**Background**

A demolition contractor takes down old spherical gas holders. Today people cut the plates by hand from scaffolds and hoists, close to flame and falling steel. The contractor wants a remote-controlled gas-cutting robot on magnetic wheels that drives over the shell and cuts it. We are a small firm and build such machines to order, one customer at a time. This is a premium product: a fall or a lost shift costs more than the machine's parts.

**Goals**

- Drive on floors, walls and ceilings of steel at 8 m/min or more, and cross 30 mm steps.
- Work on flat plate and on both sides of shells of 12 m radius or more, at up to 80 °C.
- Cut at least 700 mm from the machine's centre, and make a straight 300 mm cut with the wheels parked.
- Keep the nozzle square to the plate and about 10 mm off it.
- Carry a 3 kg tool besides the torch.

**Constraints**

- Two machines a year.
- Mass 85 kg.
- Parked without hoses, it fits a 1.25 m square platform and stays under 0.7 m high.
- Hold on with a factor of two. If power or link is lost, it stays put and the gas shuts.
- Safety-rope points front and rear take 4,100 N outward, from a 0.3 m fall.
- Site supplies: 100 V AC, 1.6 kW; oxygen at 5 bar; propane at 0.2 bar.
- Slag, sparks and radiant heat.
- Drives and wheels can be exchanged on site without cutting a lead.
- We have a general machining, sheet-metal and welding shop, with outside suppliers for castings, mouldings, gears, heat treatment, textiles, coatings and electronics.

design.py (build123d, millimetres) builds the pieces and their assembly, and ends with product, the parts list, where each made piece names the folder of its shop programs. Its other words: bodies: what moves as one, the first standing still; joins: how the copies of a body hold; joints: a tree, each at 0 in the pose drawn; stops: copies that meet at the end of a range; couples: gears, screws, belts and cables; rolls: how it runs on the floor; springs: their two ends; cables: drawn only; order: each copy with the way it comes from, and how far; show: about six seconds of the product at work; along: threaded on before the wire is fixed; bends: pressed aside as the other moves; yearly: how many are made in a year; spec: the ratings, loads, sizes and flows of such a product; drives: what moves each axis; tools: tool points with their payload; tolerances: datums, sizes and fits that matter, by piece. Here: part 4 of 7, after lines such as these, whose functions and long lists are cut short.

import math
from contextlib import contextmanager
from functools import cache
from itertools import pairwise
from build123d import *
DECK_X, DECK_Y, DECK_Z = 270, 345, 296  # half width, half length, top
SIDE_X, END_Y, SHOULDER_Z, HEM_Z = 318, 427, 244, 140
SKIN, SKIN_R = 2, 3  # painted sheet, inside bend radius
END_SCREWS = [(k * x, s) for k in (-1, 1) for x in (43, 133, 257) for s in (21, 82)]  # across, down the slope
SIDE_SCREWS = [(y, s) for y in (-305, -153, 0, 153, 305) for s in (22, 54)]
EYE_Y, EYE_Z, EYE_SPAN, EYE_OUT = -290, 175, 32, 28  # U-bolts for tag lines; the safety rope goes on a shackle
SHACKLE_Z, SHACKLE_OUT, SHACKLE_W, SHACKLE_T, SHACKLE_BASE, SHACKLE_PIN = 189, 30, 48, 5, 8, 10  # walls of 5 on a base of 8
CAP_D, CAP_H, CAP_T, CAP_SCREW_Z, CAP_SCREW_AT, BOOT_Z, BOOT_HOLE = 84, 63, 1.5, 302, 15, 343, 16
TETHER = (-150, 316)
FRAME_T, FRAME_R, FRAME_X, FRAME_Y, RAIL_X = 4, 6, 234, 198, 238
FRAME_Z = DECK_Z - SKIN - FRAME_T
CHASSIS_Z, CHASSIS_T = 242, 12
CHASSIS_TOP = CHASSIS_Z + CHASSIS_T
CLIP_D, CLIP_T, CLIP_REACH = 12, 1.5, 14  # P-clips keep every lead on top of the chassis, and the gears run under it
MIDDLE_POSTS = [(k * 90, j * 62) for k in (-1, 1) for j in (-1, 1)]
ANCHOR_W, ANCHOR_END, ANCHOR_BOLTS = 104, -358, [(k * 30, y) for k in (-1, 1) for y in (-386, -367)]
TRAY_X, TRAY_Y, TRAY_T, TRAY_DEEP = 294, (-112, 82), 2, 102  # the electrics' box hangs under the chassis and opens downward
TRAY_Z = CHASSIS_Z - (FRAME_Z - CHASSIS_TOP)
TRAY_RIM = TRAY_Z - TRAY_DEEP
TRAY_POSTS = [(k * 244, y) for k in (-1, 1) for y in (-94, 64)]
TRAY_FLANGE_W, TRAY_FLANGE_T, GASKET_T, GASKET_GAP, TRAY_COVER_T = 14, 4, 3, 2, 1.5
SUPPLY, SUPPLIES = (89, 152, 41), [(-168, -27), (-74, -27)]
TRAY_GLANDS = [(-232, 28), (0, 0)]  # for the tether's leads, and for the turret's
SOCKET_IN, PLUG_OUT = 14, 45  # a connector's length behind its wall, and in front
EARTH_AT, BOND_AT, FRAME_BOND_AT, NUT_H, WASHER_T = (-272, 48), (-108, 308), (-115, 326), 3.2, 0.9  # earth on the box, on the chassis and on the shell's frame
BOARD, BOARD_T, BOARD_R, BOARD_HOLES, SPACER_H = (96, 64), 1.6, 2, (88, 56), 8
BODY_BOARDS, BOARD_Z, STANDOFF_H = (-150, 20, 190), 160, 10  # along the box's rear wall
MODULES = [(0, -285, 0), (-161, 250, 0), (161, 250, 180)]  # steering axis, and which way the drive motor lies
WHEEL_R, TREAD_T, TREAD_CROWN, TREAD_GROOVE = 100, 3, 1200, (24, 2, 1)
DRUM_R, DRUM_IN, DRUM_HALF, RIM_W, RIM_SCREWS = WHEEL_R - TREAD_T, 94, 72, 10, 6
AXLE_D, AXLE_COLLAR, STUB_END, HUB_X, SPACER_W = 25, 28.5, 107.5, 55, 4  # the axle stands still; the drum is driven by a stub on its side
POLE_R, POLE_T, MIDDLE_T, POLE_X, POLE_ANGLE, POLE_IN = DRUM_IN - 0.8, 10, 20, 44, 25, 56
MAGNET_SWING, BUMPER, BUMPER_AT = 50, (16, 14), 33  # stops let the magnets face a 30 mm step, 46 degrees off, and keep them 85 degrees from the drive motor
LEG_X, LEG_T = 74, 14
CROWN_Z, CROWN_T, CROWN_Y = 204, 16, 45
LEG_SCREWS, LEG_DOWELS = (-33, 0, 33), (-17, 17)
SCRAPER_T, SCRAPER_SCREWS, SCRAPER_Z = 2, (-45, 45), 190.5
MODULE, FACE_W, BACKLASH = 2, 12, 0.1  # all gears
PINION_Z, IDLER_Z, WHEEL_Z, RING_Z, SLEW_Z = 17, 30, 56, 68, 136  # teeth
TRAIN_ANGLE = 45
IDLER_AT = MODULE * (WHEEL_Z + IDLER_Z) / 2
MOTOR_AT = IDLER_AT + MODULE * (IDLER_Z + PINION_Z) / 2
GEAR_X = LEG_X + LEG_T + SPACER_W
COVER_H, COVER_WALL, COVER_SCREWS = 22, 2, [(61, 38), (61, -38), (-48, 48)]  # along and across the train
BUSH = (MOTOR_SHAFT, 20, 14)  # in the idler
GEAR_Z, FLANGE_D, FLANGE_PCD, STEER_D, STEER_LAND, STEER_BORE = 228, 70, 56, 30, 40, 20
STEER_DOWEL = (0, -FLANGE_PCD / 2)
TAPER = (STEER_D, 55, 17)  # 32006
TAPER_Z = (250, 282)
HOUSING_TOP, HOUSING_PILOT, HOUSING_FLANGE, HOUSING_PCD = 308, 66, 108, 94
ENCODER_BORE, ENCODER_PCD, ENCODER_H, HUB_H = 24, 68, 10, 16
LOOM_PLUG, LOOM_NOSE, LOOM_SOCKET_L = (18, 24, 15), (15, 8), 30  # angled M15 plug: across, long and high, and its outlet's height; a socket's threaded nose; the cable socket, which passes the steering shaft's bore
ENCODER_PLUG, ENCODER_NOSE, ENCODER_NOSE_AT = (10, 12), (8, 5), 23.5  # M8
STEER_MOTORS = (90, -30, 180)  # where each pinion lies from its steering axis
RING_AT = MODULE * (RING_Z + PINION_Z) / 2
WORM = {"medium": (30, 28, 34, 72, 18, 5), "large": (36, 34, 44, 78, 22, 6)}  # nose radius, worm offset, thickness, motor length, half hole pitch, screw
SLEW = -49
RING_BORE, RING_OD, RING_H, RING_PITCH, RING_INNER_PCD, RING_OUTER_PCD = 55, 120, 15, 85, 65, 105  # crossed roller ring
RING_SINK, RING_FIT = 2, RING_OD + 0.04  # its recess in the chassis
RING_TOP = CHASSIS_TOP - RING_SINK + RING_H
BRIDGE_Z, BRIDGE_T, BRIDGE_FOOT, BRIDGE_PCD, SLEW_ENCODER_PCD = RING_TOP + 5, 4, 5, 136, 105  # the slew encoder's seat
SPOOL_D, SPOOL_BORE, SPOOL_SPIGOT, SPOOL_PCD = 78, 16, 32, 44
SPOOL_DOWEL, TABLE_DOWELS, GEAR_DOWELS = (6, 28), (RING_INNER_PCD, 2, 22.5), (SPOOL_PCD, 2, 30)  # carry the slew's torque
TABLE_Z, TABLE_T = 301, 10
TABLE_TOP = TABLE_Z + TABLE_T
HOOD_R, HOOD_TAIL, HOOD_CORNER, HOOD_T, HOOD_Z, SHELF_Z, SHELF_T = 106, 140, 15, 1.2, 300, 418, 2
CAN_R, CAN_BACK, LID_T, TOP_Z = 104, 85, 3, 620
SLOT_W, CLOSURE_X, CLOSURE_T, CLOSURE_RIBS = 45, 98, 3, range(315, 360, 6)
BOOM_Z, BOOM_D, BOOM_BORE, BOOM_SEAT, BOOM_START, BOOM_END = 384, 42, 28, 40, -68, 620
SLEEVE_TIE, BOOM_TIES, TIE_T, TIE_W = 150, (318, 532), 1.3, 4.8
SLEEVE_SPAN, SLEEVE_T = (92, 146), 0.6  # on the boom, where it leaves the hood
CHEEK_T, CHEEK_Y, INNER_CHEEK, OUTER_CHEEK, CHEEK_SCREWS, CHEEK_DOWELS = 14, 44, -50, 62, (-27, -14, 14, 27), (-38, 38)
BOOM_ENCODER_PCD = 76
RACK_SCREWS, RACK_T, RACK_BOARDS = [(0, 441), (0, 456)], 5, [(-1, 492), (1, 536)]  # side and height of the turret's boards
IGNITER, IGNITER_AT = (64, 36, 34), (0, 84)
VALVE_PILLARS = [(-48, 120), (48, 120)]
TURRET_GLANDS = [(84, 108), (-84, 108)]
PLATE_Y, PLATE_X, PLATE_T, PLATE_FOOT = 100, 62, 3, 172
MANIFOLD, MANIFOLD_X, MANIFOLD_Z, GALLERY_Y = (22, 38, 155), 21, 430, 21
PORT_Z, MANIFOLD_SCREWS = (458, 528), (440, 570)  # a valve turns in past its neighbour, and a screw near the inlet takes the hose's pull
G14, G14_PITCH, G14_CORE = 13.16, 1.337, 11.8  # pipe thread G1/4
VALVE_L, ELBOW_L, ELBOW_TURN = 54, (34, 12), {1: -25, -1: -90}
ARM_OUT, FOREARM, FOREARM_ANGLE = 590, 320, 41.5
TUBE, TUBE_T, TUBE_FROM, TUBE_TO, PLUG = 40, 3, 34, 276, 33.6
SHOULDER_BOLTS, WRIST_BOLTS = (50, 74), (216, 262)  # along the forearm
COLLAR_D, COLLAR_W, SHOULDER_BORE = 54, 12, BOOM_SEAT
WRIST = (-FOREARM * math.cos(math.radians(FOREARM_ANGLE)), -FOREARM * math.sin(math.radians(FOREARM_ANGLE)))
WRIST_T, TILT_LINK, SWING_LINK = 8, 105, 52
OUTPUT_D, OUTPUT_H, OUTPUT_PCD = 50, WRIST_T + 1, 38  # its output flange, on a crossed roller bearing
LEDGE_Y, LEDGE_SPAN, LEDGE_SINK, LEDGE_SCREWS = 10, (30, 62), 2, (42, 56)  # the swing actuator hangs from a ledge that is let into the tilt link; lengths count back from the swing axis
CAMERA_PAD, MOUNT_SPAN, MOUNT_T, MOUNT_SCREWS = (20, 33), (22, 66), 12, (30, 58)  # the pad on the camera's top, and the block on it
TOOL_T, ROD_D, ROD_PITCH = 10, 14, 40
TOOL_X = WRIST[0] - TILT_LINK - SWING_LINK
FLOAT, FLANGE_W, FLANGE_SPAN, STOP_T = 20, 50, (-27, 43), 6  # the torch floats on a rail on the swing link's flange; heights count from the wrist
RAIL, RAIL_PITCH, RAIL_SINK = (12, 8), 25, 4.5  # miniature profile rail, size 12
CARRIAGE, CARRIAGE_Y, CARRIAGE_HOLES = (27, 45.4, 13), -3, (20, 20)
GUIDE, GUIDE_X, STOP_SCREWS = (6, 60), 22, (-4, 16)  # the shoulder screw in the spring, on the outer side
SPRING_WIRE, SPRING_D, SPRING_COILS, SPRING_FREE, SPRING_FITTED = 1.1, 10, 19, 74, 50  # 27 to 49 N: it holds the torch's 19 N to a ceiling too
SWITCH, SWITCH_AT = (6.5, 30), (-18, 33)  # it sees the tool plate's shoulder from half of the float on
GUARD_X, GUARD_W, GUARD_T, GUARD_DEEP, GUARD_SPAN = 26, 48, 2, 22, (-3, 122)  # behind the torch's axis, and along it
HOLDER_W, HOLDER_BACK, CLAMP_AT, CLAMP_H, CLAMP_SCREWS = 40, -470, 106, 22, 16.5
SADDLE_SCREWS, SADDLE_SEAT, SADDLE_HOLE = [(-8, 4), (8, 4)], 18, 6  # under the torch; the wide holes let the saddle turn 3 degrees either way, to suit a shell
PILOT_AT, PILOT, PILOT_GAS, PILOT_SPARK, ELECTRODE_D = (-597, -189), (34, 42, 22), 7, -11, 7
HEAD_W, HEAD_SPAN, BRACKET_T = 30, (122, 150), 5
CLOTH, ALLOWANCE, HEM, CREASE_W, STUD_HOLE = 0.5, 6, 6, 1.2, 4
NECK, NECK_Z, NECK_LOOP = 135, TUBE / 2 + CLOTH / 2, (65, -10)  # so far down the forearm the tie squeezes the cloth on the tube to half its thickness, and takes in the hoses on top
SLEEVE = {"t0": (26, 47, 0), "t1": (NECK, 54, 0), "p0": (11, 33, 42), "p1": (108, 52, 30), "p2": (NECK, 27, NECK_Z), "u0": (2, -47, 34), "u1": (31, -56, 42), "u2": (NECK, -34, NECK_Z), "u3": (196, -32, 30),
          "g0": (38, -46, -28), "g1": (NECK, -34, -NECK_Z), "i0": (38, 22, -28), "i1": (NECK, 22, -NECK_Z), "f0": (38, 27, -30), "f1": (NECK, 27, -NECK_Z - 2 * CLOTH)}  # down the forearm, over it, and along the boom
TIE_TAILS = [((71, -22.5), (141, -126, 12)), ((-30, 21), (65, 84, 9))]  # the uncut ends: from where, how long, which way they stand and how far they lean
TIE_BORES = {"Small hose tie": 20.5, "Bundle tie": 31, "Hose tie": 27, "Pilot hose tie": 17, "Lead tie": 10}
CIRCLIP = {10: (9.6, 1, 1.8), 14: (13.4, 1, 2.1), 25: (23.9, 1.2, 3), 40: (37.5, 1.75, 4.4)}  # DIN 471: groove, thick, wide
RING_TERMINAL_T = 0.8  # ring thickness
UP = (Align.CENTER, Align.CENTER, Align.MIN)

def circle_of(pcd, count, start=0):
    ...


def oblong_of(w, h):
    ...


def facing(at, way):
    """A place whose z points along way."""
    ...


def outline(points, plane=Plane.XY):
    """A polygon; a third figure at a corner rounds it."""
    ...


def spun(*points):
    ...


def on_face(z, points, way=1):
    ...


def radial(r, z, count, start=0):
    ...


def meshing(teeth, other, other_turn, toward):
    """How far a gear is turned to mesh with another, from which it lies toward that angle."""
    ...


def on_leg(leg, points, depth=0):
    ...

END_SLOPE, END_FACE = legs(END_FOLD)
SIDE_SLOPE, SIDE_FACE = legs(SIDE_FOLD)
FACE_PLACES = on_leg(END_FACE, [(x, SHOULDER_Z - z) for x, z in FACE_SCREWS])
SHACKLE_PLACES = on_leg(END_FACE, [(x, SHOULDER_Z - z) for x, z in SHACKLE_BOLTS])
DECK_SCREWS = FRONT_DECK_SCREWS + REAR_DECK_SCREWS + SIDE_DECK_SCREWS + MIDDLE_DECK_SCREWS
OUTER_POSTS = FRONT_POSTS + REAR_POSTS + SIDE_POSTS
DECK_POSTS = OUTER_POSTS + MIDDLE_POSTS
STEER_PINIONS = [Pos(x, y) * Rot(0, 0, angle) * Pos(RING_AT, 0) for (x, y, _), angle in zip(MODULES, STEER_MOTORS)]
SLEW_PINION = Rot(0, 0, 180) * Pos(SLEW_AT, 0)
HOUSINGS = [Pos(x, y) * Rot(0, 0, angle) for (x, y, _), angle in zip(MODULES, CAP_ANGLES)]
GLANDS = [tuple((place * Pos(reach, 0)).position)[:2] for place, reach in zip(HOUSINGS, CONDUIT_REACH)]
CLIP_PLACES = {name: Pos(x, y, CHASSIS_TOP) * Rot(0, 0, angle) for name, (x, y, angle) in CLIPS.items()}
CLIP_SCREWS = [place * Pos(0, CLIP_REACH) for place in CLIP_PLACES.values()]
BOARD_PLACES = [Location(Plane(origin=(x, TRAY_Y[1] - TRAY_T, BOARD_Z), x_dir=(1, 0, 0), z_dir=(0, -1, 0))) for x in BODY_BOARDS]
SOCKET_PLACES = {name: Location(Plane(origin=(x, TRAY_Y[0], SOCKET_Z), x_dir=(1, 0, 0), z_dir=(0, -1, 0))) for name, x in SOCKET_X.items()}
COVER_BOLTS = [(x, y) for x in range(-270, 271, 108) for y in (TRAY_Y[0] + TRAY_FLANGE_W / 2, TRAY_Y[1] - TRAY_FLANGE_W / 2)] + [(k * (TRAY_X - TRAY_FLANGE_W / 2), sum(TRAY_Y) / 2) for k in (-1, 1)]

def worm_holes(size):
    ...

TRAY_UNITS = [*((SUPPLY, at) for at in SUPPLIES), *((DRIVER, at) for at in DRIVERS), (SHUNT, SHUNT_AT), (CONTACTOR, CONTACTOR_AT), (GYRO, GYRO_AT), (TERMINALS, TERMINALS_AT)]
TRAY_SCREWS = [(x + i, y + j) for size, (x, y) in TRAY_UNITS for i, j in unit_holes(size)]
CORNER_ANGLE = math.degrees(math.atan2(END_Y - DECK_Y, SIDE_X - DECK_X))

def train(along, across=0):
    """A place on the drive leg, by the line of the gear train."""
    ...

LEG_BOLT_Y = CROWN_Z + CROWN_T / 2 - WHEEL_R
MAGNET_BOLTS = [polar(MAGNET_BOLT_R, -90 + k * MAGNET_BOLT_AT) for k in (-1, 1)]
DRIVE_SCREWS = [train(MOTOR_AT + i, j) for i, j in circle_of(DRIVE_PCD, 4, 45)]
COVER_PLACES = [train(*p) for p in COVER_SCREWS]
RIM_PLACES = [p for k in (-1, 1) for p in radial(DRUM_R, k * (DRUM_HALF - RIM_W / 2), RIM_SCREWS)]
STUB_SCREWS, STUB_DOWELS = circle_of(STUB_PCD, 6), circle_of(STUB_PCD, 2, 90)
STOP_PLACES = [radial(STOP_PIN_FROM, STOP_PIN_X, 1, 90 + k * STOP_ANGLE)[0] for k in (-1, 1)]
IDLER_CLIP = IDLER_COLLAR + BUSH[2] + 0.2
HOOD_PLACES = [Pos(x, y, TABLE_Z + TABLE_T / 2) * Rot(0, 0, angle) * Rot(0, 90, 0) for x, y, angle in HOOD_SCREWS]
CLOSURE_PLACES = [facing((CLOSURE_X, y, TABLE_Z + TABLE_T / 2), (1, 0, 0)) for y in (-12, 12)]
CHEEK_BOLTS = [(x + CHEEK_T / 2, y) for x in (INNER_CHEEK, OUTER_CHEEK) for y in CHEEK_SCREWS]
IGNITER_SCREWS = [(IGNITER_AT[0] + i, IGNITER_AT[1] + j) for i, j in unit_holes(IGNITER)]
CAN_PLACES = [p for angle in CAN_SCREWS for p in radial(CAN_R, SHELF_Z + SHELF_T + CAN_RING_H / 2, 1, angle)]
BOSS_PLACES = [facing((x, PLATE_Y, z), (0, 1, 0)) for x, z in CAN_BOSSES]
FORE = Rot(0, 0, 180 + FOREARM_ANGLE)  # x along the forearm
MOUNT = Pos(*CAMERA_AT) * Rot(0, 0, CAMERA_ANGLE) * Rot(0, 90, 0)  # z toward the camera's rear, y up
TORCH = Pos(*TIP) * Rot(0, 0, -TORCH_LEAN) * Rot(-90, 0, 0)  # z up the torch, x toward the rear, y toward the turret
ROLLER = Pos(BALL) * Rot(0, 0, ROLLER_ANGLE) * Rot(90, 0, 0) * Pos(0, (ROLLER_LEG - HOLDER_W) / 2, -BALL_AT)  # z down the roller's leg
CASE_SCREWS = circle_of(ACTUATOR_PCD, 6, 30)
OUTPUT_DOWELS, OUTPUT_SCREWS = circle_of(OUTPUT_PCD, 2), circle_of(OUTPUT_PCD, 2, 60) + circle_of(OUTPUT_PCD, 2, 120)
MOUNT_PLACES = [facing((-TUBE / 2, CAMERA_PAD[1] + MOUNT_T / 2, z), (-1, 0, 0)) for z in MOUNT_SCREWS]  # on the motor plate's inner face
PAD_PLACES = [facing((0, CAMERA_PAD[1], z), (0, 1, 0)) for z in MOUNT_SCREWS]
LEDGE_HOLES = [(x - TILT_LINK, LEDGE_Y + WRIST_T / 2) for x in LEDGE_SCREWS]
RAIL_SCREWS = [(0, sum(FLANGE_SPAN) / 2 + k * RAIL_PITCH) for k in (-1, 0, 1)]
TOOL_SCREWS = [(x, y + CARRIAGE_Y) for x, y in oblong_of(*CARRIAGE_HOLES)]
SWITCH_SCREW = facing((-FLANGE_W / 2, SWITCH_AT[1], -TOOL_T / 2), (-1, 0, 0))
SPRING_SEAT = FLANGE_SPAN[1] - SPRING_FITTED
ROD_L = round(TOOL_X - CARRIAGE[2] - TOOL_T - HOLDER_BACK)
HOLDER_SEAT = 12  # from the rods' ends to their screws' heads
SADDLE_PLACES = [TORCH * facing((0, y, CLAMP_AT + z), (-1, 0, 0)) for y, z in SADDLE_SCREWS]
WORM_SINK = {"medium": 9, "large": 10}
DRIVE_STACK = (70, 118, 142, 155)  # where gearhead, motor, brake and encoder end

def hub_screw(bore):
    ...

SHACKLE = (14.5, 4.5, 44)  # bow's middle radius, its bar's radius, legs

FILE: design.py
def make_jacket_tie():
    """Drawn round the jacket's neck; x runs down the forearm, and y under it."""
    waist = [(-SLEEVE[name][1], SLEEVE[name][2]) for name in ("t1", "p2", "u2", "g1", "f1")]
    loop = (-NECK_LOOP[0], NECK_LOOP[1])
    with BuildPart() as tie:
        with BuildSketch(Plane.YZ):
            neck = outline(waist)
            add(offset(neck, TIE_T, mode=Mode.PRIVATE))
            with Locations(loop):
                Circle(TIE_BORES["Hose tie"] / 2 + TIE_T)
                Circle(TIE_BORES["Hose tie"] / 2, mode=Mode.SUBTRACT)
            add(neck, mode=Mode.SUBTRACT)
        extrude(amount=TIE_W / 2, both=True)
        with Locations((0, 0, NECK_Z + 0.5)):
            Box(TIE_W, 8, 6, align=UP)
        for (over, z), (reach, angle, lean) in TIE_TAILS:
            with Locations(Pos(0, -over, z) * Rot(angle, 0, lean)):
                Box(TIE_W, reach, TIE_T, align=(Align.CENTER, Align.MIN, Align.CENTER))
    return tie.part


def make_stud_cap():
    """Its post goes through the cloth, whose inner face is z = 0."""
    return spun((0, -0.6), (1.8, -0.6), (1.8, CLOTH), (5.5, CLOTH), (5.5, CLOTH + 1), (4.2, CLOTH + 2.2), (2.5, CLOTH + 2.2), (2, CLOTH + 1.2), (0, CLOTH + 1.2))


def make_stud_socket():
    return spun((1.8, -0.6), (4.1, -0.6), (4.1, -2.1), (3.6, -2.3), (4.1, -2.6), (4.4, -2.6), (4.4, 0), (1.8, 0))


def make_stud_post():
    """Riveted under a cap like the socket; its bulb snaps into one."""
    return spun((1.8, 0), (1.8, -2.2), (3.6, -2.2), (4, -1.8), (4, -1.2), (3.5, -0.95), (3.5, -0.5), (5.5, -0.5), (5.5, 0))


# ================================================================ where every copy stands, in the order of assembly
# Every screw without a lock nut or lock washer is set with a medium thread locker.
PLACES, BODIES, JOINS, ORDER, JOINTS, COUPLES, DRIVES = {}, {"frame": []}, [], [], [], [], []
_steps = [ORDER]
ABOVE, BELOW = (0, 0, 1), (0, 0, -1)


def point(place, *p):
    return [round(v, 4) for v in (place * Pos(*p)).position]


def heading(place, way=ABOVE):
    return [round(v, 6) + 0.0 for v in ((place * Pos(*way)).position - place.position).normalized()]


def stand(piece, body, place):
    PLACES.setdefault(piece, []).append(place)
    name = f"{piece}-{len(PLACES[piece])}"
    BODIES.setdefault(body, []).append(name)
    return name


def put(piece, body, *places, way=ABOVE, travel=60, **words):
    """Copies that come in from way, in their own coordinates; those that come from one side share a step."""
    names, steps = [], {}
    for place in places:
        names.append(stand(piece, body, place))
        steps.setdefault(tuple(heading(place, way)), []).append(names[-1])
    _steps[-1] += [{"put": copies, **(words or {"from": side, "travel": travel})} for side, copies in steps.items()]
    return names if len(names) > 1 else names[0]


def unit(*parts, way=ABOVE, travel=60):
    """The parts (piece, body, place) of one bought unit."""
    names = [stand(*part) for part in parts]
    _steps[-1].append({"put": names, "from": heading(parts[0][2], way), "travel": travel})
    return names


@contextmanager
def aside(name, way, travel):
    """What is built on the bench and goes in as one."""
    _steps.append([])
    yield
    steps = _steps.pop()
    _steps[-1] += [{"group": name, "steps": steps}, {"put": ["@" + name], "from": way, "travel": travel}]


def screws(kind, d, length, body, places, sink=0, travel=0):
    return put(f"{kind} screw M{d}x{length}", body, *[p * Pos(0, 0, -sink) for p in places], travel=travel or length + 6)


def within(frame, places):
    return [frame * p for p in places]


def join(a, b, how):
    JOINS.append([a, b, how])


def bearing(number, fixed, turning, place, way=ABOVE):
    return unit((f"Bearing {number} outer ring", fixed, place), (f"Bearing {number} inner ring", turning, place), way=way, travel=30)


def hinge(name, on, place, way=ABOVE, moves=None, **words):
    JOINTS.append({"name": name, "type": "hinge", "on": on, "moves": moves or name, "at": point(place, 0, 0, 0), "axis": heading(place, way), **words})


def worm_screws(size, body, place, travel=0):
    screws("Cap", WORM[size][5], {"medium": 35, "large": 45}[size], body, within(place, on_face(WORM[size][2], worm_holes(size))), WORM_SINK[size], travel)


def chassis_motor(turning, place, turn):
    """A slew or steering motor goes in and lifts out with its pinion on."""
    with aside(turning + " on its motor", ABOVE, 70):
        parts = unit(("Steering motor", "frame", place), ("Steering motor shaft", turning, place * Rot(0, 0, turn)))
        gear = pinion(turning, place * Rot(0, 0, turn), CHASSIS_T + 2)
    worm_screws("medium", "frame", place)
    return parts, gear


def actuator(fixed, turning, place):
    parts = unit(("Wrist actuator", fixed, place), ("Wrist actuator output", turning, place), way=BELOW, travel=30)
    screws("Cap", 4, 12, fixed, within(place, on_face(WRIST_T, CASE_SCREWS)), 4.5)
    return parts


def pinned_link(piece, body, place, motor, travel):
    """Its two pins are pressed in on the bench, with its back on an anvil; then it slides onto the actuator's output."""
    with aside(body + " with its pins", heading(place), travel):
        link = put(piece, body, place)
        for pin, spot in zip(("Diamond locating pin", "Round locating pin"), OUTPUT_DOWELS):
            join(put(pin, body, motor * Pos(*spot, OUTPUT_H), way=BELOW, travel=15), link, "press")


def pinion(body, shaft, collar):
    """On a gear motor's shaft, with its circlip."""
    name = put("Pinion", body, shaft * Pos(0, 0, -collar - FACE_W), way=BELOW, travel=20)
    put("Circlip 14", body, shaft * Pos(0, 0, -collar - FACE_W - 1), way=BELOW, travel=10)
    return name


def encoder(name, fixed, turning, place, pcd, length, travel=30):
    unit((f"{name} case", fixed, place), (f"{name} hub", turning, place), travel=travel)
    screws("Cap", 3, length, fixed, within(place, on_face(3, circle_of(pcd, 2))))
    return place


def lock_hub(body, place, bore):
    screws("Set", 3, 4, body, within(place, hub_screw(bore)))


def gland(piece, size, body, place, wall, **nut_way):
    put(piece, body, place, travel=20)
    put(f"Gland nut M{size}", body, place * Pos(0, 0, -wall) * FLIP, travel=12, **nut_way)


def lug(body, place):
    unit(("Earth lug", body, place), ("Earth lug sleeve", body, place), travel=15)
    return place


def earth_stud(piece, head, wall, turn):
    """A screw through a wall, with its lug between two nuts."""
    put(piece, "frame", head, travel=20)
    under = head * Pos(0, 0, -wall) * FLIP
    put("Nut M4", "frame", under, travel=15)
    place = lug("frame", under * Pos(0, 0, NUT_H) * Rot(0, 0, turn))
    put("Lock washer", "frame", place * Pos(0, 0, RING_TERMINAL_T), travel=15)
    put("Nut M4", "frame", place * Pos(0, 0, RING_TERMINAL_T + WASHER_T), travel=15)
    return place


def board(piece, body, place):
    holes = within(place, on_face(0, oblong_of(*BOARD_HOLES)))
    put("Board spacer", body, *holes, travel=12)
    put(piece, body, place * Pos(0, 0, SPACER_H), travel=15)
    screws("Cap", 3, 14, body, holes, -SPACER_H - BOARD_T)


FLIP = Rot(180, 0, 0)
HERE = Location()
STEERING = [Pos(x, y) * Rot(0, 0, angle) for x, y, angle in MODULES]
AXLES = [s * Location(Plane.YZ.shift_origin((0, 0, WHEEL_R))) for s in STEERING]
TURRET = Rot(0, 0, SLEW)
BOOM = TURRET * Location(Plane.YZ.shift_origin((0, 0, BOOM_Z)))
ARM = BOOM * Pos(0, 0, ARM_OUT)
TILT = ARM * Pos(*WRIST)
SWING = TILT * Pos(-TILT_LINK, 0) * Rot(-90, 0, 0)
FLANGE = ARM * Pos(TOOL_X, WRIST[1]) * Rot(0, -90, 0)
TOOL = FLANGE * Pos(0, 0, CARRIAGE[2])
PILOT_BLOCK = ARM * Pos(*PILOT_AT, (PILOT[2] - HEAD_W) / 2)
TREADS, STOPS = [], []

# ---- chassis
chassis = put("Chassis", "frame", HERE)
for k, place in enumerate(HOUSINGS, 1):
    with aside(f"steering bearings {k}", ABOVE, 40):
        housing = put("Steering housing", "frame", place)
        for seat_at in (place * Pos(0, 0, TAPER_Z[0] + TAPER[2]) * FLIP, place * Pos(0, 0, TAPER_Z[1])):
            cup, cone = unit(("Taper bearing cup", "frame", seat_at), ("Taper bearing cone", f"fork {k}", seat_at), travel=40)
            join(cup, housing, "press")
        join(put("Steering seal", "frame", place * Pos(0, 0, CHASSIS_Z + 0.5), way=BELOW, travel=20), housing, "press")
    screws("Cap", 5, 20, "frame", within(place, on_face(CHASSIS_TOP + 8, circle_of(HOUSING_PCD, 6, 30))))
ring = Pos(0, 0, CHASSIS_TOP)
unit(("Slew ring outer", "frame", ring * Pos(0, 0, -RING_SINK)), ("Slew ring inner", "turret", ring * Pos(0, 0, -RING_SINK) * Rot(0, 0, SLEW + 22.5)))
screws("Cap", 5, 20, "frame", on_face(RING_TOP, circle_of(RING_OUTER_PCD, 8)), 5.4)
put("Encoder bridge", "frame", HERE, travel=30)
screws("Cap", 4, 12, "frame", on_face(CHASSIS_TOP + BRIDGE_FOOT, circle_of(BRIDGE_PCD, 3)))
put("Cable clip", "frame", *CLIP_PLACES.values(), travel=20)
screws("Button", 4, 10, "frame", CLIP_SCREWS, -CLIP_T)
for end in (HERE, Rot(0, 0, 180)):
    put("Anchor", "frame", end, way=BELOW)
    screws("Cap", 8, 20, "frame", within(end, on_face(CHASSIS_TOP, ANCHOR_BOLTS)), 5)
put("Post", "frame", *[Pos(x, y, CHASSIS_TOP) for x, y in DECK_POSTS])
screws("Cap", 5, 20, "frame", on_face(CHASSIS_Z, OUTER_POSTS, -1))
screws("Countersunk", 5, 20, "frame", on_face(CHASSIS_Z, MIDDLE_POSTS, -1))

# ---- slew drive
SPOOL = TURRET * Rot(0, 0, 22.5)
spool = put("Spool", "turret", SPOOL, travel=80)
for dowel in put("Dowel 6x28", "turret", *within(SPOOL, on_face(GEAR_Z + 1 + SPOOL_DOWEL[1], circle_of(*GEAR_DOWELS), -1) + on_face(TABLE_TOP - 1 - SPOOL_DOWEL[1], circle_of(*TABLE_DOWELS))), travel=25):
    join(dowel, spool, "press")
slew_encoder = encoder("Slew encoder", "frame", "turret", Pos(0, 0, BRIDGE_Z) * Rot(0, 0, 202.5), SLEW_ENCODER_PCD, 6, 50)
lock_hub("turret", slew_encoder, SPOOL_D)
slew_gear = put("Slew gear", "turret", SPOOL * Pos(0, 0, GEAR_Z), way=BELOW)
screws("Cap", 5, 25, "turret", within(SPOOL, on_face(GEAR_Z, circle_of(SPOOL_PCD, 6), -1)))
turn = meshing(PINION_Z, SLEW_Z, SLEW + 22.5, 180) - 180
motor, slew_pinion = chassis_motor("slew pinion", SLEW_PINION * ring, turn)
hinge("slew", "frame", ring, moves="turret", range=[-90 - SLEW, 90 - SLEW])
hinge("slew pinion", "frame", SLEW_PINION * Pos(0, 0, GEAR_Z), holds_by=motor)
COUPLES.append({"follows": "slew pinion", "drive": "slew", "ratio": -SLEW_Z / PINION_Z, "between": [slew_pinion, slew_gear]})
DRIVES.append({"joint": "slew", "by": motor, "rated": 144, "peak": 280, "speed": 9})

# ---- wheel modules
for k, (steering, axle, toward) in enumerate(zip(STEERING, AXLES, STEER_MOTORS), 1):
    fork, wheel, magnet, idler, rotor, steer_pinion = (f"{name} {k}" for name in ("fork", "wheel", "magnet", "idler", "drive pinion", "steering pinion"))
    sides = (axle, axle * FLIP)
    poles = (axle, axle * Rot(0, 180, 0))
    along = heading(axle)
    turn = meshing(PINION_Z, RING_Z, MODULES[k - 1][2], toward) - toward
    with aside(f"wheel module {k}", BELOW, 120):
        crown = put("Crown", fork, steering)
        join(put("Dowel 5x30", fork, steering * Pos(*STEER_DOWEL, GEAR_Z + FACE_W - 32), travel=20), crown, "press")
        put("Steering shaft", fork, steering)
        steer_gear = put("Steering gear", fork, steering * Pos(0, 0, GEAR_Z), travel=110)
        screws("Cap", 6, 25, fork, within(steering, on_face(GEAR_Z + FACE_W, circle_of(FLANGE_PCD, 6))), 6.5)
        for end in (steering, steering * Rot(0, 0, 180)):
            blade = end * Location(Plane.XZ.offset(CROWN_Y))
            put("Scraper", fork, blade, travel=20)
            screws("Button", 4, 8, fork, within(blade, on_face(SCRAPER_T, [(x, CROWN_Z + CROWN_T / 2) for x in SCRAPER_SCREWS])))
        for side in poles:
            for x in LEG_DOWELS:
                join(put("Dowel 5x20", fork, side * Pos(x, LEG_BOLT_Y, LEG_X - 10), travel=20), crown, "press")
        with aside(f"magnet wheel {k}", BELOW, 60):
            spindle = put("Axle", fork, axle)
            pins = put("Stop pin", fork, *within(axle, STOP_PLACES), travel=20)
            JOINS += [[pin, spindle, "press"] for pin in pins]
            put("Middle pole", magnet, axle, way=(0, -1, 0))
            put("Magnet", magnet, *[side * Pos(0, 0, MIDDLE_T / 2) for side in poles])
            for j, side in enumerate(poles, 1):
                with aside(f"pole {k}.{j}", heading(side), 90):
                    pole = put("Outer pole", magnet, side * Pos(0, 0, POLE_X))
                    join(bearing(6805, magnet, fork, side * Pos(0, 0, POLE_X), BELOW)[0], pole, "press")
                    if side is axle:
                        ear = side * facing((0, BUMPER_AT, POLE_X), BELOW)
                        bumper = put("Stop bumper", magnet, ear, travel=15)
                        screws("Cap", 5, 16, magnet, [ear], 5 - BUMPER[1])
            screws("Cap", 6, 120, magnet, within(axle, on_face(POLE_X + POLE_T, MAGNET_BOLTS)))
            put("Lock nut M6", magnet, *within(axle, on_face(-POLE_X - POLE_T, MAGNET_BOLTS, -1)), travel=20)
            put("Axle spacer", fork, *[side * Pos(0, 0, HUB_X - SPACER_W) for side in sides], travel=70)
            with aside(f"drum {k}", along, 200):
                drum = put("Drum", wheel, axle)
                TREADS.append(put("Tread", wheel, axle, in_place="poured"))
                join(TREADS[-1], drum, "overmould")
            for j, side in enumerate(sides, 1):
                with aside(f"wheel side {k}.{j}", heading(side), 70):
                    hub = put("Wheel side", wheel, side)
                    join(bearing(6905, wheel, fork, side * Pos(0, 0, HUB_X), BELOW)[0], hub, "press")
                    if side is axle:
                        JOINS += [[dowel, hub, "press"] for dowel in put("Dowel 5x12", wheel, *within(side, on_face(DRUM_HALF - 12.5, STUB_DOWELS)), travel=15)]
                        put("Drive stub", wheel, side, travel=20)
                        screws("Countersunk", 5, 16, wheel, within(side, on_face(DRUM_HALF, STUB_SCREWS)))
            screws("Countersunk", 3, 10, wheel, within(axle, RIM_PLACES))
            put("Key 8x7x12", fork, poles[1] * Pos(0, 0, LEG_X + LEG_T - FACE_W), way=(1, 0, 0), travel=15)
        for side, piece in zip(poles, ("Drive leg", "Idle leg")):
            if piece == "Idle leg":
                put(piece, fork, side * Pos(0, 0, LEG_X), travel=50)
            else:
                with aside(f"drive leg {k}", heading(side), 50):
                    leg = put(piece, fork, side * Pos(0, 0, LEG_X))
                    join(bearing(6005, fork, wheel, side * Pos(0, 0, LEG_X + 2))[0], leg, "press")
                    join(put("Idler pin", fork, axle * Pos(*train(IDLER_AT), LEG_X + LEG_T), travel=20), leg, "press")
            screws("Cap", 6, 20, fork, within(side, on_face(LEG_X + LEG_T, [(x, LEG_BOLT_Y) for x in LEG_SCREWS])), 6.5)
        put("Circlip 25", fork, poles[1] * Pos(0, 0, LEG_X + LEG_T) * Rot(0, 0, 180), travel=10)
        put("Axle spacer", wheel, axle * Pos(0, 0, LEG_X + LEG_T), travel=30)
        put("Key 8x7x12", wheel, axle * Pos(0, 0, GEAR_X), way=(1, 0, 0), travel=15)
        wheel_gear = put("Wheel gear", wheel, axle * Pos(0, 0, GEAR_X), travel=30)
        put("Circlip 25", wheel, axle * Pos(0, 0, GEAR_X + FACE_W) * Rot(0, 0, 180), travel=10)
        idler_turn = meshing(IDLER_Z, WHEEL_Z, 0, TRAIN_ANGLE)
        idler_at = axle * Pos(*train(IDLER_AT), GEAR_X)
        drive_at = axle * Pos(*train(MOTOR_AT), LEG_X)
        output = drive_at * Rot(0, 0, meshing(PINION_Z, IDLER_Z, idler_turn, TRAIN_ANGLE)) * FLIP
        case = drive_at * Rot(0, 0, TRAIN_ANGLE) * FLIP
        motor = unit(*[(f"Drive {part}", fork, case) for part in ("gearhead", "motor", "brake", "encoder")], ("Drive shaft", rotor, output), travel=45)
        screws("Cap", 5, 16, fork, within(axle, on_face(LEG_X + LEG_T, DRIVE_SCREWS)), 5.5)
        with aside(f"idler gear {k}", along, 30):
            idler_gear = put("Idler", idler, idler_at * Rot(0, 0, idler_turn))
            join(put("Idler bush", idler, idler_at * Pos(0, 0, (FACE_W - BUSH[2]) / 2), travel=20), idler_gear, "press")
        put("Circlip 14", fork, idler_at * Pos(0, 0, IDLER_CLIP - SPACER_W), travel=10)
        drive_pinion = pinion(rotor, output, LEG_T + SPACER_W)
        put("Gear cover", fork, axle * Pos(0, 0, LEG_X + LEG_T) * Rot(0, 0, TRAIN_ANGLE), travel=30)
        screws("Cap", 4, 25, fork, within(axle, on_face(LEG_X + LEG_T + COVER_H, COVER_PLACES)), 5)
        put("Loom plug", fork, drive_at * FLIP * Pos(0, 0, DRIVE_STACK[-1]) * Rot(0, 0, 90), travel=15)  # the module is wired on the bench, up to the socket in its shaft
    steer_motor, steering_pinion = chassis_motor(steer_pinion, STEER_PINIONS[k - 1] * ring, turn)
    put("Bearing nut", fork, steering * Pos(0, 0, TAPER_Z[1] + TAPER[2]), travel=35)
    steer_encoder = encoder("Encoder", "frame", fork, HOUSINGS[k - 1] * Pos(0, 0, HOUSING_TOP) * Rot(0, 0, 110), ENCODER_PCD, 10)
    lock_hub(fork, steer_encoder, ENCODER_BORE)
    hinge(f"steer {k}", "frame", steering * Pos(0, 0, sum(TAPER_Z) / 2), moves=fork, range=[-90, 90])
    hinge(steer_pinion, "frame", STEER_PINIONS[k - 1] * Pos(0, 0, GEAR_Z), holds_by=steer_motor)
    rightward = (0, 0, along[0])
    hinge(wheel, fork, axle, rightward)
    hinge(magnet, fork, axle, rightward, range=[-MAGNET_SWING, MAGNET_SWING], holds_by="load")  # between its stops, the plate draws it round
    STOPS += [{"joint": magnet, "at": way * along[0] * MAGNET_SWING, "between": [bumper, pin]} for way, pin in zip((-1, 1), pins)]
    hinge(idler, fork, idler_at, rightward)
    hinge(rotor, fork, drive_at, rightward)
    COUPLES += [{"follows": steer_pinion, "drive": f"steer {k}", "ratio": -RING_Z / PINION_Z, "between": [steering_pinion, steer_gear]},
                {"follows": idler, "drive": wheel, "ratio": -WHEEL_Z / IDLER_Z, "between": [idler_gear, wheel_gear]},
                {"follows": rotor, "drive": idler, "ratio": -IDLER_Z / PINION_Z, "between": [drive_pinion, idler_gear]}]
    DRIVES += [{"joint": f"steer {k}", "by": steer_motor, "rated": 72, "peak": 140, "speed": 18},
               {"joint": wheel, "by": [motor[0], motor[-1]], "rated": 70, "peak": 140, "speed": 95, "brake": True}]

# ---- electrics
with aside("tray", BELOW, 130):  # wired on the bench; its seams are welded tight, and the screws through its walls are set in sealant
    tray = put("Tray", "frame", HERE)
    ends = [put("Tray end", "frame", Location(Plane.YZ.offset(x)), way=(0, -1, 0), travel=TRAY_DEEP + 10) for x in (-TRAY_X, TRAY_X - TRAY_T)]
    flange = put("Tray flange", "frame", Pos(0, 0, TRAY_RIM - TRAY_FLANGE_T), way=BELOW)
    JOINS += [[flange, tray, "weld"], *([end, other, "weld"] for end in ends for other in (tray, flange))]
    put("Post", "frame", *[Pos(x, y, CHASSIS_Z) * FLIP for x, y in TRAY_POSTS], way=BELOW)
    screws("Button", 4, 10, "frame", on_face(TRAY_Z - TRAY_T, TRAY_POSTS, -1))
    for place in SOCKET_PLACES.values():
        gland("Socket", 20, "frame", place, TRAY_T, path=[[0, SOCKET_IN + 10, 0], [-place.position.X / 10, 0, 0], [0, 0, -80]])
    gland("Gland M20", 20, "frame", Pos(*TRAY_GLANDS[0], TRAY_Z), TRAY_T)
    gland("Gland M20", 20, "frame", Pos(*TRAY_GLANDS[1], TRAY_Z - TRAY_T) * FLIP, TRAY_T)
    EARTH_LUG = earth_stud("Earth stud", Pos(*EARTH_AT, TRAY_Z), TRAY_T, 0)
    for k, (piece, place) in enumerate(zip(("Motor board", "Output board", "Motor board"), BOARD_PLACES), 1):
        holes = within(place, on_face(0, oblong_of(*BOARD_HOLES)))
        with aside(f"board {k}", heading(place), 30):
            put(piece, "frame", place * Pos(0, 0, STANDOFF_H))
            put("Board standoff", "frame", *holes, way=BELOW, travel=12)
            screws("Cap", 3, 6, "frame", holes, -STANDOFF_H - BOARD_T)
        screws("Cap", 3, 6, "frame", [p * FLIP for p in holes], -TRAY_T)
    for piece, (size, at) in zip(("Power supply",) * 2 + ("Wheel driver",) * 3 + ("Shunt regulator", "Contactor", "Gyro", "Terminal block"), TRAY_UNITS):
        put(piece, "frame", Pos(*at, TRAY_Z - TRAY_T) * FLIP, path=[[0, 7, 0]] * (size == SUPPLY) + [[0, 0, -110]])
    screws("Button", 4, 8, "frame", on_face(TRAY_Z, TRAY_SCREWS))
screws("Cap", 5, 20, "frame", on_face(CHASSIS_TOP, TRAY_POSTS))
put("Plug", "frame", *SOCKET_PLACES.values(), travel=15)
with aside("tray cover", BELOW, 40):
    under = TRAY_RIM - TRAY_FLANGE_T - GASKET_GAP
    cover = put("Tray cover", "frame", Pos(0, 0, under - TRAY_COVER_T))
    join(put("Tray gasket", "frame", Pos(0, 0, under)), cover, "glue")
screws("Button", 4, 10, "frame", on_face(under - TRAY_COVER_T, COVER_BOLTS, -1))
put("Lock washer", "frame", Pos(*BOND_AT, CHASSIS_TOP), travel=15)
BOND_LUG = lug("frame", Pos(*BOND_AT, CHASSIS_TOP + WASHER_T) * Rot(0, 0, 180))  # chassis, posts and frames are bare metal, and the paint is masked under the shell's screws
screws("Button", 4, 8, "frame", [BOND_LUG], -RING_TERMINAL_T)

# ---- shell
DECK_SOCKET_PATHS = [[[0, 0, -22], [-30, 0, 0], [0, -40, 0], [0, 0, -300]], [[0, 0, -16], [0, -90, 0], [-30, 0, 0], [0, 0, 60]], [[0, 0, -16], [0, -110, 0], [0, 0, 60]]]
LEFT, RIGHT, REAR = Rot(0, 0, -90), Rot(0, 0, 90), Rot(0, 0, 180)
with aside("rear frame", ABOVE, 120):
    put("Rear frame", "frame", REAR)
    FRAME_LUG = earth_stud("Frame earth stud", Pos(*FRAME_BOND_AT, FRAME_Z + FRAME_T), FRAME_T, 90)
for piece, place in (("Front frame", HERE), ("Middle frame", HERE), ("Left frame", LEFT), ("Right frame", RIGHT)):
    put(piece, "frame", place, travel=120)
screws("Countersunk", 4, 12, "frame", on_face(FRAME_Z + FRAME_T, DECK_POSTS))
CORNER_A, CORNER_B = Pos(-DECK_X, -END_Y) * Rot(0, 0, -CORNER_ANGLE), Pos(DECK_X, -END_Y) * Rot(0, 0, CORNER_ANGLE)
for piece, place, corners, out in (("Left panel", LEFT, (CORNER_A, REAR * CORNER_B), -1), ("Right panel", RIGHT, (REAR * CORNER_A, CORNER_B), 1)):
    with aside(piece.lower() + " with corners", (out, 0, 0), 80):
        panel = put(piece, "frame", place)
        for corner, at in zip(("Corner A", "Corner B"), corners):
            join(put(corner, "frame", at, way=(0, -1, 0)), panel, "weld")  # TIG from inside, dressed before painting
    screws("Painted", 4, 6, "frame", within(place, on_leg(SIDE_SLOPE, SIDE_SCREWS)))
    eye = Pos(out * SIDE_X, EYE_Y, EYE_Z) * Rot(0, out * 90, 0) * Rot(0, 0, 90)
    put("U-bolt", "frame", eye, travel=25)
    put("Lock nut M8", "frame", *within(eye, on_face(-SKIN - FRAME_T, [(0, k * EYE_SPAN / 2) for k in (-1, 1)], -1)), travel=16)
with aside("deck", ABOVE, 60):
    deck = put("Deck", "frame", HERE)
    join(put("Slew seal", "frame", Pos(0, 0, DECK_Z)), deck, "glue")
put("Front deck", "frame", HERE)
for spot, path in zip(GLANDS, DECK_SOCKET_PATHS):  # each socket, already wired to the body's loom, is pushed up through its hole
    put("Deck socket", "frame", Pos(*spot, DECK_Z), path=path)
    put("Gland nut M20", "frame", Pos(*spot, DECK_Z), travel=15)
put("Side hatch", "frame", HERE)
put("Side hatch", "frame", Pos(0, 0, 2 * DECK_Z - SKIN) * Rot(0, 180, 0), way=BELOW)
gland("Tether socket", 25, "frame", Pos(*TETHER, DECK_Z), SKIN + FRAME_T, path=[[0, 0, -19], [-32, 0, 0], [0, 180, 0]])  # its nut goes in through a window of the rear frame
put("Rear hatch", "frame", HERE)

screws("Painted", 4, 6, "frame", on_face(DECK_Z, DECK_SCREWS))
put("Tether plug", "frame", Pos(*TETHER, DECK_Z), travel=15)
for name, pieces, end in (("front", ("Front panel", "Front strip", "Right front panel"), HERE), ("rear", ("Rear panel",), REAR)):
    for piece in pieces:
        put(piece, "frame", end, way=(0, -1, 0), travel=110)
    screws("Painted", 4, 6, "frame", within(end, on_leg(END_SLOPE, END_SCREWS)))
    screws("Painted", 4, 10, "frame", within(end, FACE_PLACES))
    bracket = end * Location(Plane(origin=(0, -END_Y, SHACKLE_Z), x_dir=(0, 0, 1), z_dir=(0, -1, 0)))
    put("Shackle bracket", "frame", bracket)
    screws("Cap", 6, 25, "frame", within(end, SHACKLE_PLACES), -SHACKLE_BASE)
    hung = end * Pos(8, -END_Y - SHACKLE_OUT, SHACKLE_Z + SHACKLE_PIN / 2 + SHACKLE[1] - SHACKLE[0])
    shackle = name + " shackle"
    put("Shackle", shackle, hung, way=(0, -1, 0))
    pin = bracket * facing((0, 0, SHACKLE_OUT), (0, 1, 0))
    put("Shackle pin", "frame", pin, travel=70)
    hinge(shackle, "frame", pin, slack=True, holds_by="hand")  # it dangles by its bow, and may also slide and twist on the pin
    put("Circlip 10", "frame", *[side * Pos(0, 0, SHACKLE_W / 2 + 0.2) for side in (pin, pin * FLIP)], travel=10)
COUPLINGS = [place * Pos(0, 0, BOOT_Z + 2 - LOOM_PLUG[2]) for place in HOUSINGS]
for k, (place, coupling, spot, piece) in enumerate(zip(HOUSINGS, COUPLINGS, GLANDS, ("Long conduit", "Conduit", "Conduit")), 1):  # a cap comes away with its conduit and the two short leads in it, which end in plugs
    with aside(f"loom coupling {k}", ABOVE, 60):  # the wheel's loom has slack enough to follow the cap up, out of the shaft
        put("Loom socket", "frame", coupling)
        put("Loom plug", "frame", coupling, travel=15)
    put("Encoder plug", "frame", PLACES["Encoder case"][k - 1] * Pos(ENCODER_NOSE_AT, 0, ENCODER_H), travel=15)
    with aside(f"deck cap {k}", ABOVE, 70):
        cap = put("Deck cap", "frame", place * Pos(0, 0, DECK_Z + 0.5))
        conduit = put(piece, "frame", place * Location(Plane.YZ.shift_origin((0, 0, BOOT_Z)).offset(CAP_D / 2)), travel=15)
        JOINS += [[conduit, cap, "snap"], [put("Conduit plug", "frame", Pos(*spot, DECK_Z), way=BELOW, travel=15), conduit, "glue"]]
    screws("Button", 4, 8, "frame", within(place, radial(CAP_D / 2, CAP_SCREW_Z, 3, CAP_SCREW_AT)))

# ---- turret
INNER = BOOM * Pos(0, 0, INNER_CHEEK + CHEEK_T) * Rot(0, 180, 0)
OUTER = BOOM * Pos(0, 0, OUTER_CHEEK)
RACK = TURRET * Location(Plane.YZ.offset(OUTER_CHEEK - RACK_T))
LIFT_MOTOR = BOOM * Pos(0, RING_AT, INNER_CHEEK + CHEEK_T)
turn = meshing(PINION_Z, RING_Z, 180 + FOREARM_ANGLE, 90)
with aside("turntable", ABOVE, 40):
    put("Turntable", "turret", TURRET)
    for piece, place in (("Inner cheek", INNER), ("Outer cheek", OUTER)):
        with aside(piece.lower(), ABOVE, 40):
            plate = put(piece, "turret", place)
            join(bearing(6908, "turret", "arm", place * Pos(0, 0, 2))[0], plate, "press")
            for dowel in put("Dowel 5x12", "turret", *[place * facing((x, TABLE_TOP - BOOM_Z + 6, CHEEK_T / 2), (0, -1, 0)) for x in CHEEK_DOWELS], travel=15):
                join(dowel, plate, "press")
            if place is OUTER:
                boom_encoder = encoder("Boom encoder", "turret", "arm", OUTER * Rot(0, 180, 0), BOOM_ENCODER_PCD, 10)
    screws("Cap", 5, 16, "turret", within(TURRET, on_face(TABLE_Z, CHEEK_BOLTS, -1)), 5.2)
    put("Pillar", "turret", *[TURRET * Pos(x, y, TABLE_TOP) for x, y in VALVE_PILLARS])
    screws("Cap", 5, 12, "turret", within(TURRET, on_face(TABLE_Z, VALVE_PILLARS, -1)), 5.2)
    put("Igniter", "turret", TURRET * Pos(*IGNITER_AT, TABLE_TOP))
    screws("Cap", 4, 12, "turret", within(TURRET, on_face(TABLE_Z, IGNITER_SCREWS, -1)), 4.5)
    put("Slot closure", "turret", TURRET * Location(Plane.YZ.offset(CLOSURE_X)))
    screws("Black", 4, 10, "turret", within(TURRET, CLOSURE_PLACES), -CLOSURE_T)
screws("Cap", 5, 50, "turret", within(TURRET, on_face(TABLE_TOP, circle_of(RING_INNER_PCD, 8, 22.5))), 5.2, 200)
KEYED = BOOM * FORE
boom = put("Boom", "arm", KEYED, travel=190)
join(put("Boom sleeve", "arm", BOOM * Pos(0, 0, SLEEVE_SPAN[0]), travel=BOOM_END - SLEEVE_SPAN[0] + 10), boom, "glue")
lock_hub("arm", boom_encoder, BOOM_SEAT)
gear_at = KEYED * Pos(0, 0, INNER_CHEEK - 2 - FACE_W)
put("Shim ring", "arm", KEYED * Pos(0, 0, INNER_CHEEK - 2), way=BELOW, travel=25)
put("Key 12x6x12", "arm", gear_at, way=(1, 0, 0), travel=15)
lift_gear = put("Lift gear", "arm", gear_at, way=BELOW, travel=25)
put("Circlip 40", "arm", gear_at * Pos(0, 0, -CIRCLIP[40][1]) * Rot(0, 0, 180), way=BELOW, travel=10)
motor = [stand("Lift motor", "turret", LIFT_MOTOR), stand("Lift motor shaft", "lift pinion", LIFT_MOTOR * Rot(0, 0, turn))]
ORDER.append({"put": motor, "path": [[34 * v for v in heading(BOOM)], [0, 0, 120]]})
worm_screws("large", "turret", LIFT_MOTOR, 130)
hinge("lift", "turret", BOOM, BELOW, "arm", range=[-15, 45])
hinge("lift pinion", "turret", LIFT_MOTOR, BELOW, holds_by=motor)
COUPLES.append({"follows": "lift pinion", "drive": "lift", "ratio": -RING_Z / PINION_Z, "between": [pinion("lift pinion", LIFT_MOTOR * Rot(0, 0, turn), CHEEK_T + 2), lift_gear]})
DRIVES.append({"joint": "lift", "by": motor, "rated": 76, "peak": 150, "speed": 18})
RACK_PLACES = [RACK * Pos(0, z, RACK_T * (side > 0)) * (Rot(0, 180, 0) if side < 0 else Rot(0, 0, -90)) for side, z in RACK_BOARDS]
with aside("board rack", ABOVE, 180):
    put("Board rack", "turret", RACK)
    for piece, place in zip(("Motor board", "Output board"), RACK_PLACES):
        board(piece, "turret", place)
screws("Cap", 5, 20, "turret", within(RACK, on_face(RACK_T + CHEEK_T, RACK_SCREWS)))
with aside("hood", ABOVE, 330):  # TIG welded and brushed
    drum = put("Hood drum", "turret", TURRET)
    shelf = put("Hood shelf", "turret", TURRET)
    JOINS += [[shelf, drum, "weld"], [put("Can ring", "turret", TURRET), shelf, "weld"]]
    for at in TURRET_GLANDS:
        gland("Gland M20", 20, "turret", TURRET * Pos(*at, SHELF_Z + SHELF_T), SHELF_T)
screws("Button", 4, 8, "turret", within(TURRET, HOOD_PLACES))
with aside("can", ABOVE, 210):  # four screws free it, and it lifts off the boards and the lift motor
    wall = put("Can wall", "turret", TURRET)
    back = put("Can back", "turret", TURRET * Pos(0, CAN_BACK, SHELF_Z + SHELF_T) * Rot(90, 0, 0), way=BELOW)
    lid = put("Can lid", "turret", TURRET * Pos(0, 0, TOP_Z - LID_T))
    bosses = put("Can boss", "turret", *[TURRET * p * Pos(0, 0, CAN_BACK - PLATE_Y) for p in BOSS_PLACES], travel=10)
    JOINS += [[a, b, "weld"] for a, b in ((back, wall), (lid, wall), *((boss, back) for boss in bosses))]
screws("Button", 4, 6, "turret", within(TURRET, CAN_PLACES))

# ---- gas: fuel on the boom's side, oxygen on the other; every gas thread is made up with a sealant approved for oxygen, which also sets its angle
OUTLETS, INLETS, COILS = {}, {}, []
with aside("valve plate", ABOVE, 60):
    put("Valve plate", "turret", TURRET)
    for side in (1, -1):
        block = TURRET * Pos(side * MANIFOLD_X, PLATE_Y + PLATE_T)
        gas = "Fuel" if side > 0 else "Oxygen"
        with aside(gas.lower() + " valves", heading(TURRET, (0, 1, 0)), 30):
            put("Manifold", "turret", block)
            INLETS[side] = block * Pos(0, GALLERY_Y, MANIFOLD_Z + MANIFOLD[2])
            put(gas + " inlet", "turret", INLETS[side], travel=15)
            ports = [block * Pos(0, MANIFOLD[1], z) * Rot(-90, 0, 0) for z in PORT_Z]
            for port in ports:
                COILS.append(port * Rot(0, 0, 180 * (side < 0)))
                unit(*[(piece, "turret", COILS[-1]) for piece in ("Solenoid valve", "Valve coil", "Valve yoke")], travel=15)
                _steps[-1][-1].update(lead=G14_PITCH, at=point(port, 0, 0, 0))
            for row, (port, reach, piece) in enumerate(zip(ports, ELBOW_L, ("Long elbow", "Elbow"))):
                elbow = port * Pos(0, 0, VALVE_L) * Rot(0, 0, 180 + ELBOW_TURN[side])
                put(piece, "turret", elbow, travel=15)
                OUTLETS[side, row] = elbow * Pos(0, 13, reach) * Rot(-90, 0, 0)
            put("Fuel arrester" if side > 0 else "Flashback arrester", "turret", OUTLETS[side, 0], OUTLETS[side, 1], travel=15)
        screws("Cap", 5, 10, "turret", [block * facing((0, -PLATE_T, z), (0, -1, 0)) for z in MANIFOLD_SCREWS])
screws("Cap", 5, 12, "turret", within(TURRET, on_face(SHELF_Z + SHELF_T + PLATE_T, VALVE_PILLARS) + [p * Pos(0, 0, PLATE_T) for p in BOSS_PLACES]))

# ---- forearm and wrist
FOREARM_AT = ARM * FORE


def collar(z):
    place = ARM * Pos(0, 0, z)
    put("Boom collar", "arm", place, travel=100)
    screws("Set", 6, 6, "arm", within(place, radial(BOOM_SEAT / 2 + 6, COLLAR_W / 2, 1)), travel=14)


collar(-PLUG / 2 - COLLAR_W)
put("Key 12x6x32", "arm", FOREARM_AT * Pos(0, 0, -16), way=(1, 0, 0), travel=15)
put("Shoulder", "arm", FOREARM_AT, travel=80)
collar(PLUG / 2)
join(put("Boom plug", "arm", BOOM * Pos(0, 0, BOOM_END), travel=20), boom, "press")
forearm = put("Forearm", "arm", FOREARM_AT, way=(1, 0, 0))
both = lambda z, xs: on_face(z, [(x, 0) for x in xs]) + on_face(-z, [(x, 0) for x in xs], -1)
screws("Button", 6, 12, "arm", within(FOREARM_AT, both(TUBE / 2, SHOULDER_BOLTS)))
put("Forearm plug", "arm", FOREARM_AT, way=(1, 0, 0))
screws("Button", 6, 12, "arm", within(FOREARM_AT, on_face(-TUBE / 2, [(x, 0) for x in WRIST_BOLTS], -1)))
put("Motor plate", "arm", ARM * Pos(0, 0, TUBE / 2))
screws("Button", 6, 20, "arm", within(FOREARM_AT, on_face(TUBE / 2 + WRIST_T, [(x, 0) for x in WRIST_BOLTS])))
TILT_MOTOR, SWING_MOTOR = TILT * Pos(0, 0, TUBE / 2), SWING * Pos(0, 0, LEDGE_Y)
TILT_PLATE = TILT_MOTOR * Pos(0, 0, OUTPUT_H)
tilt_motor = actuator("arm", "tilt link", TILT_MOTOR)
with aside("camera", heading(ARM * MOUNT), 90):
    put("Camera", "arm", ARM * MOUNT)
    put("Camera mount", "arm", ARM * MOUNT, way=(0, 1, 0))
    screws("Cap", 5, 16, "arm", within(ARM * MOUNT, PAD_PLACES), 5.5 - MOUNT_T)
screws("Button", 5, 16, "arm", within(ARM * MOUNT, MOUNT_PLACES), -WRIST_T)
with aside("wrist", heading(ARM), 100):
    put("Swing ledge", "tilt link", SWING_MOTOR)
    swing_motor = actuator("tilt link", "swing link", SWING_MOTOR)
    pinned_link("Swing link", "swing link", SWING, SWING_MOTOR, 70)
    screws("Button", 5, 16, "swing link", within(SWING_MOTOR, on_face(OUTPUT_H + WRIST_T, OUTPUT_SCREWS)))
    pinned_link("Tilt link", "tilt link", TILT_PLATE, TILT_MOTOR, 20)
    screws("Cap", 4, 16, "tilt link", within(TILT_PLATE, on_face(WRIST_T, LEDGE_HOLES)))
screws("Button", 5, 16, "tilt link", within(TILT_PLATE, on_face(WRIST_T, OUTPUT_SCREWS)))
hinge("nozzle tilt", "arm", TILT_MOTOR, BELOW, "tilt link", range=[-45, 45])
hinge("nozzle swing", "tilt link", SWING_MOTOR, moves="swing link", range=[-60, 60])
DRIVES += [{"joint": joint, "by": by, "rated": 24, "peak": 54, "speed": 12, "brake": True} for joint, by in (("nozzle tilt", tilt_motor), ("nozzle swing", swing_motor))]  # the tilt carries 13 N m with the payload

# ---- torch
TOOL_BODY, TORCH_AT = "float", ARM * TORCH
put("Float rail", "swing link", FLANGE, travel=20)
screws("Cap", 3, 8, "swing link", within(FLANGE, on_face(RAIL[1], RAIL_SCREWS)), RAIL_SINK)
put("Float carriage", TOOL_BODY, FLANGE, way=(0, 1, 0), travel=80)
SWITCH_FACE = FLANGE * Pos(*SWITCH_AT, CARRIAGE[2] - 1)
put("Float switch", "swing link", SWITCH_FACE, travel=35)
screws("Set", 3, 4, "swing link", [FLANGE * SWITCH_SCREW], (FLANGE_W - SWITCH[0]) / 2 + SWITCH_AT[0] - 4)
with aside("tool plate", heading(TOOL), 20):
    tool_plate = put("Tool plate", TOOL_BODY, TOOL)
    rods = [TOOL * Pos(0, k * ROD_PITCH / 2) for k in (-1, 1)]
    put("Tool rod", TOOL_BODY, *[p * Pos(0, 0, TOOL_T) for p in rods])
    screws("Cap", 6, 16, TOOL_BODY, [p * FLIP for p in rods], 6.2)
screws("Cap", 3, 8, TOOL_BODY, within(TOOL, on_face(TOOL_T, TOOL_SCREWS)), 5)
SPRING = TOOL * Pos(GUIDE_X, SPRING_SEAT, TOOL_T / 2) * Rot(-90, 0, 0)
spring = put("Float spring", "swing link", SPRING, travel=20)
STOP = FLANGE * Pos(0, FLANGE_SPAN[1]) * Rot(-90, 0, 0)
stop = put("Float stop", "swing link", STOP, travel=20)
screws("Button", 4, 12, "swing link", within(STOP, on_face(STOP_T, [(x, TOOL_T / 2) for x in STOP_SCREWS])))
guide = put("Float guide", "swing link", SPRING * Pos(0, 0, SPRING_FITTED - GUIDE[1]) * FLIP, travel=GUIDE[1] + 12)
JOINTS.append({"name": "float", "type": "slide", "on": "swing link", "moves": TOOL_BODY, "at": point(FLANGE, 0, CARRIAGE_Y, RAIL[1] / 2), "axis": heading(FLANGE, (0, 1, 0)), "range": [0, FLOAT]})
STOPS += [{"joint": "float", "at": 0, "between": [tool_plate, guide]}, {"joint": "float", "at": FLOAT, "between": [tool_plate, stop]}]
SPRINGS = [{"copy": spring, "from": [TOOL_BODY, point(SPRING, 0, 0, 0)], "to": ["swing link", point(SPRING, 0, 0, SPRING_FITTED)]}]
put("Torch holder", TOOL_BODY, ARM, way=(-1, 0, 0))
screws("Cap", 6, 25, TOOL_BODY, [p * Pos(0, 0, TOOL_T + ROD_L + HOLDER_SEAT) for p in rods])
put("Height roller", TOOL_BODY, ARM * ROLLER, travel=20)
put("Torch guard", TOOL_BODY, TORCH_AT * Location(Plane(origin=(GUARD_X, 0, 0), x_dir=(0, 0, 1), z_dir=(1, 0, 0))), way=BELOW)
put("Torch saddle", TOOL_BODY, TORCH_AT * Pos(0, 0, CLAMP_AT), way=(-1, 0, 0))
screws("Cap", 5, 20, TOOL_BODY, within(ARM, SADDLE_PLACES), SADDLE_SEAT)
torch, _ = unit(("Torch", TOOL_BODY, TORCH_AT), ("Nozzle", TOOL_BODY, TORCH_AT), way=(-1, 0, 0))
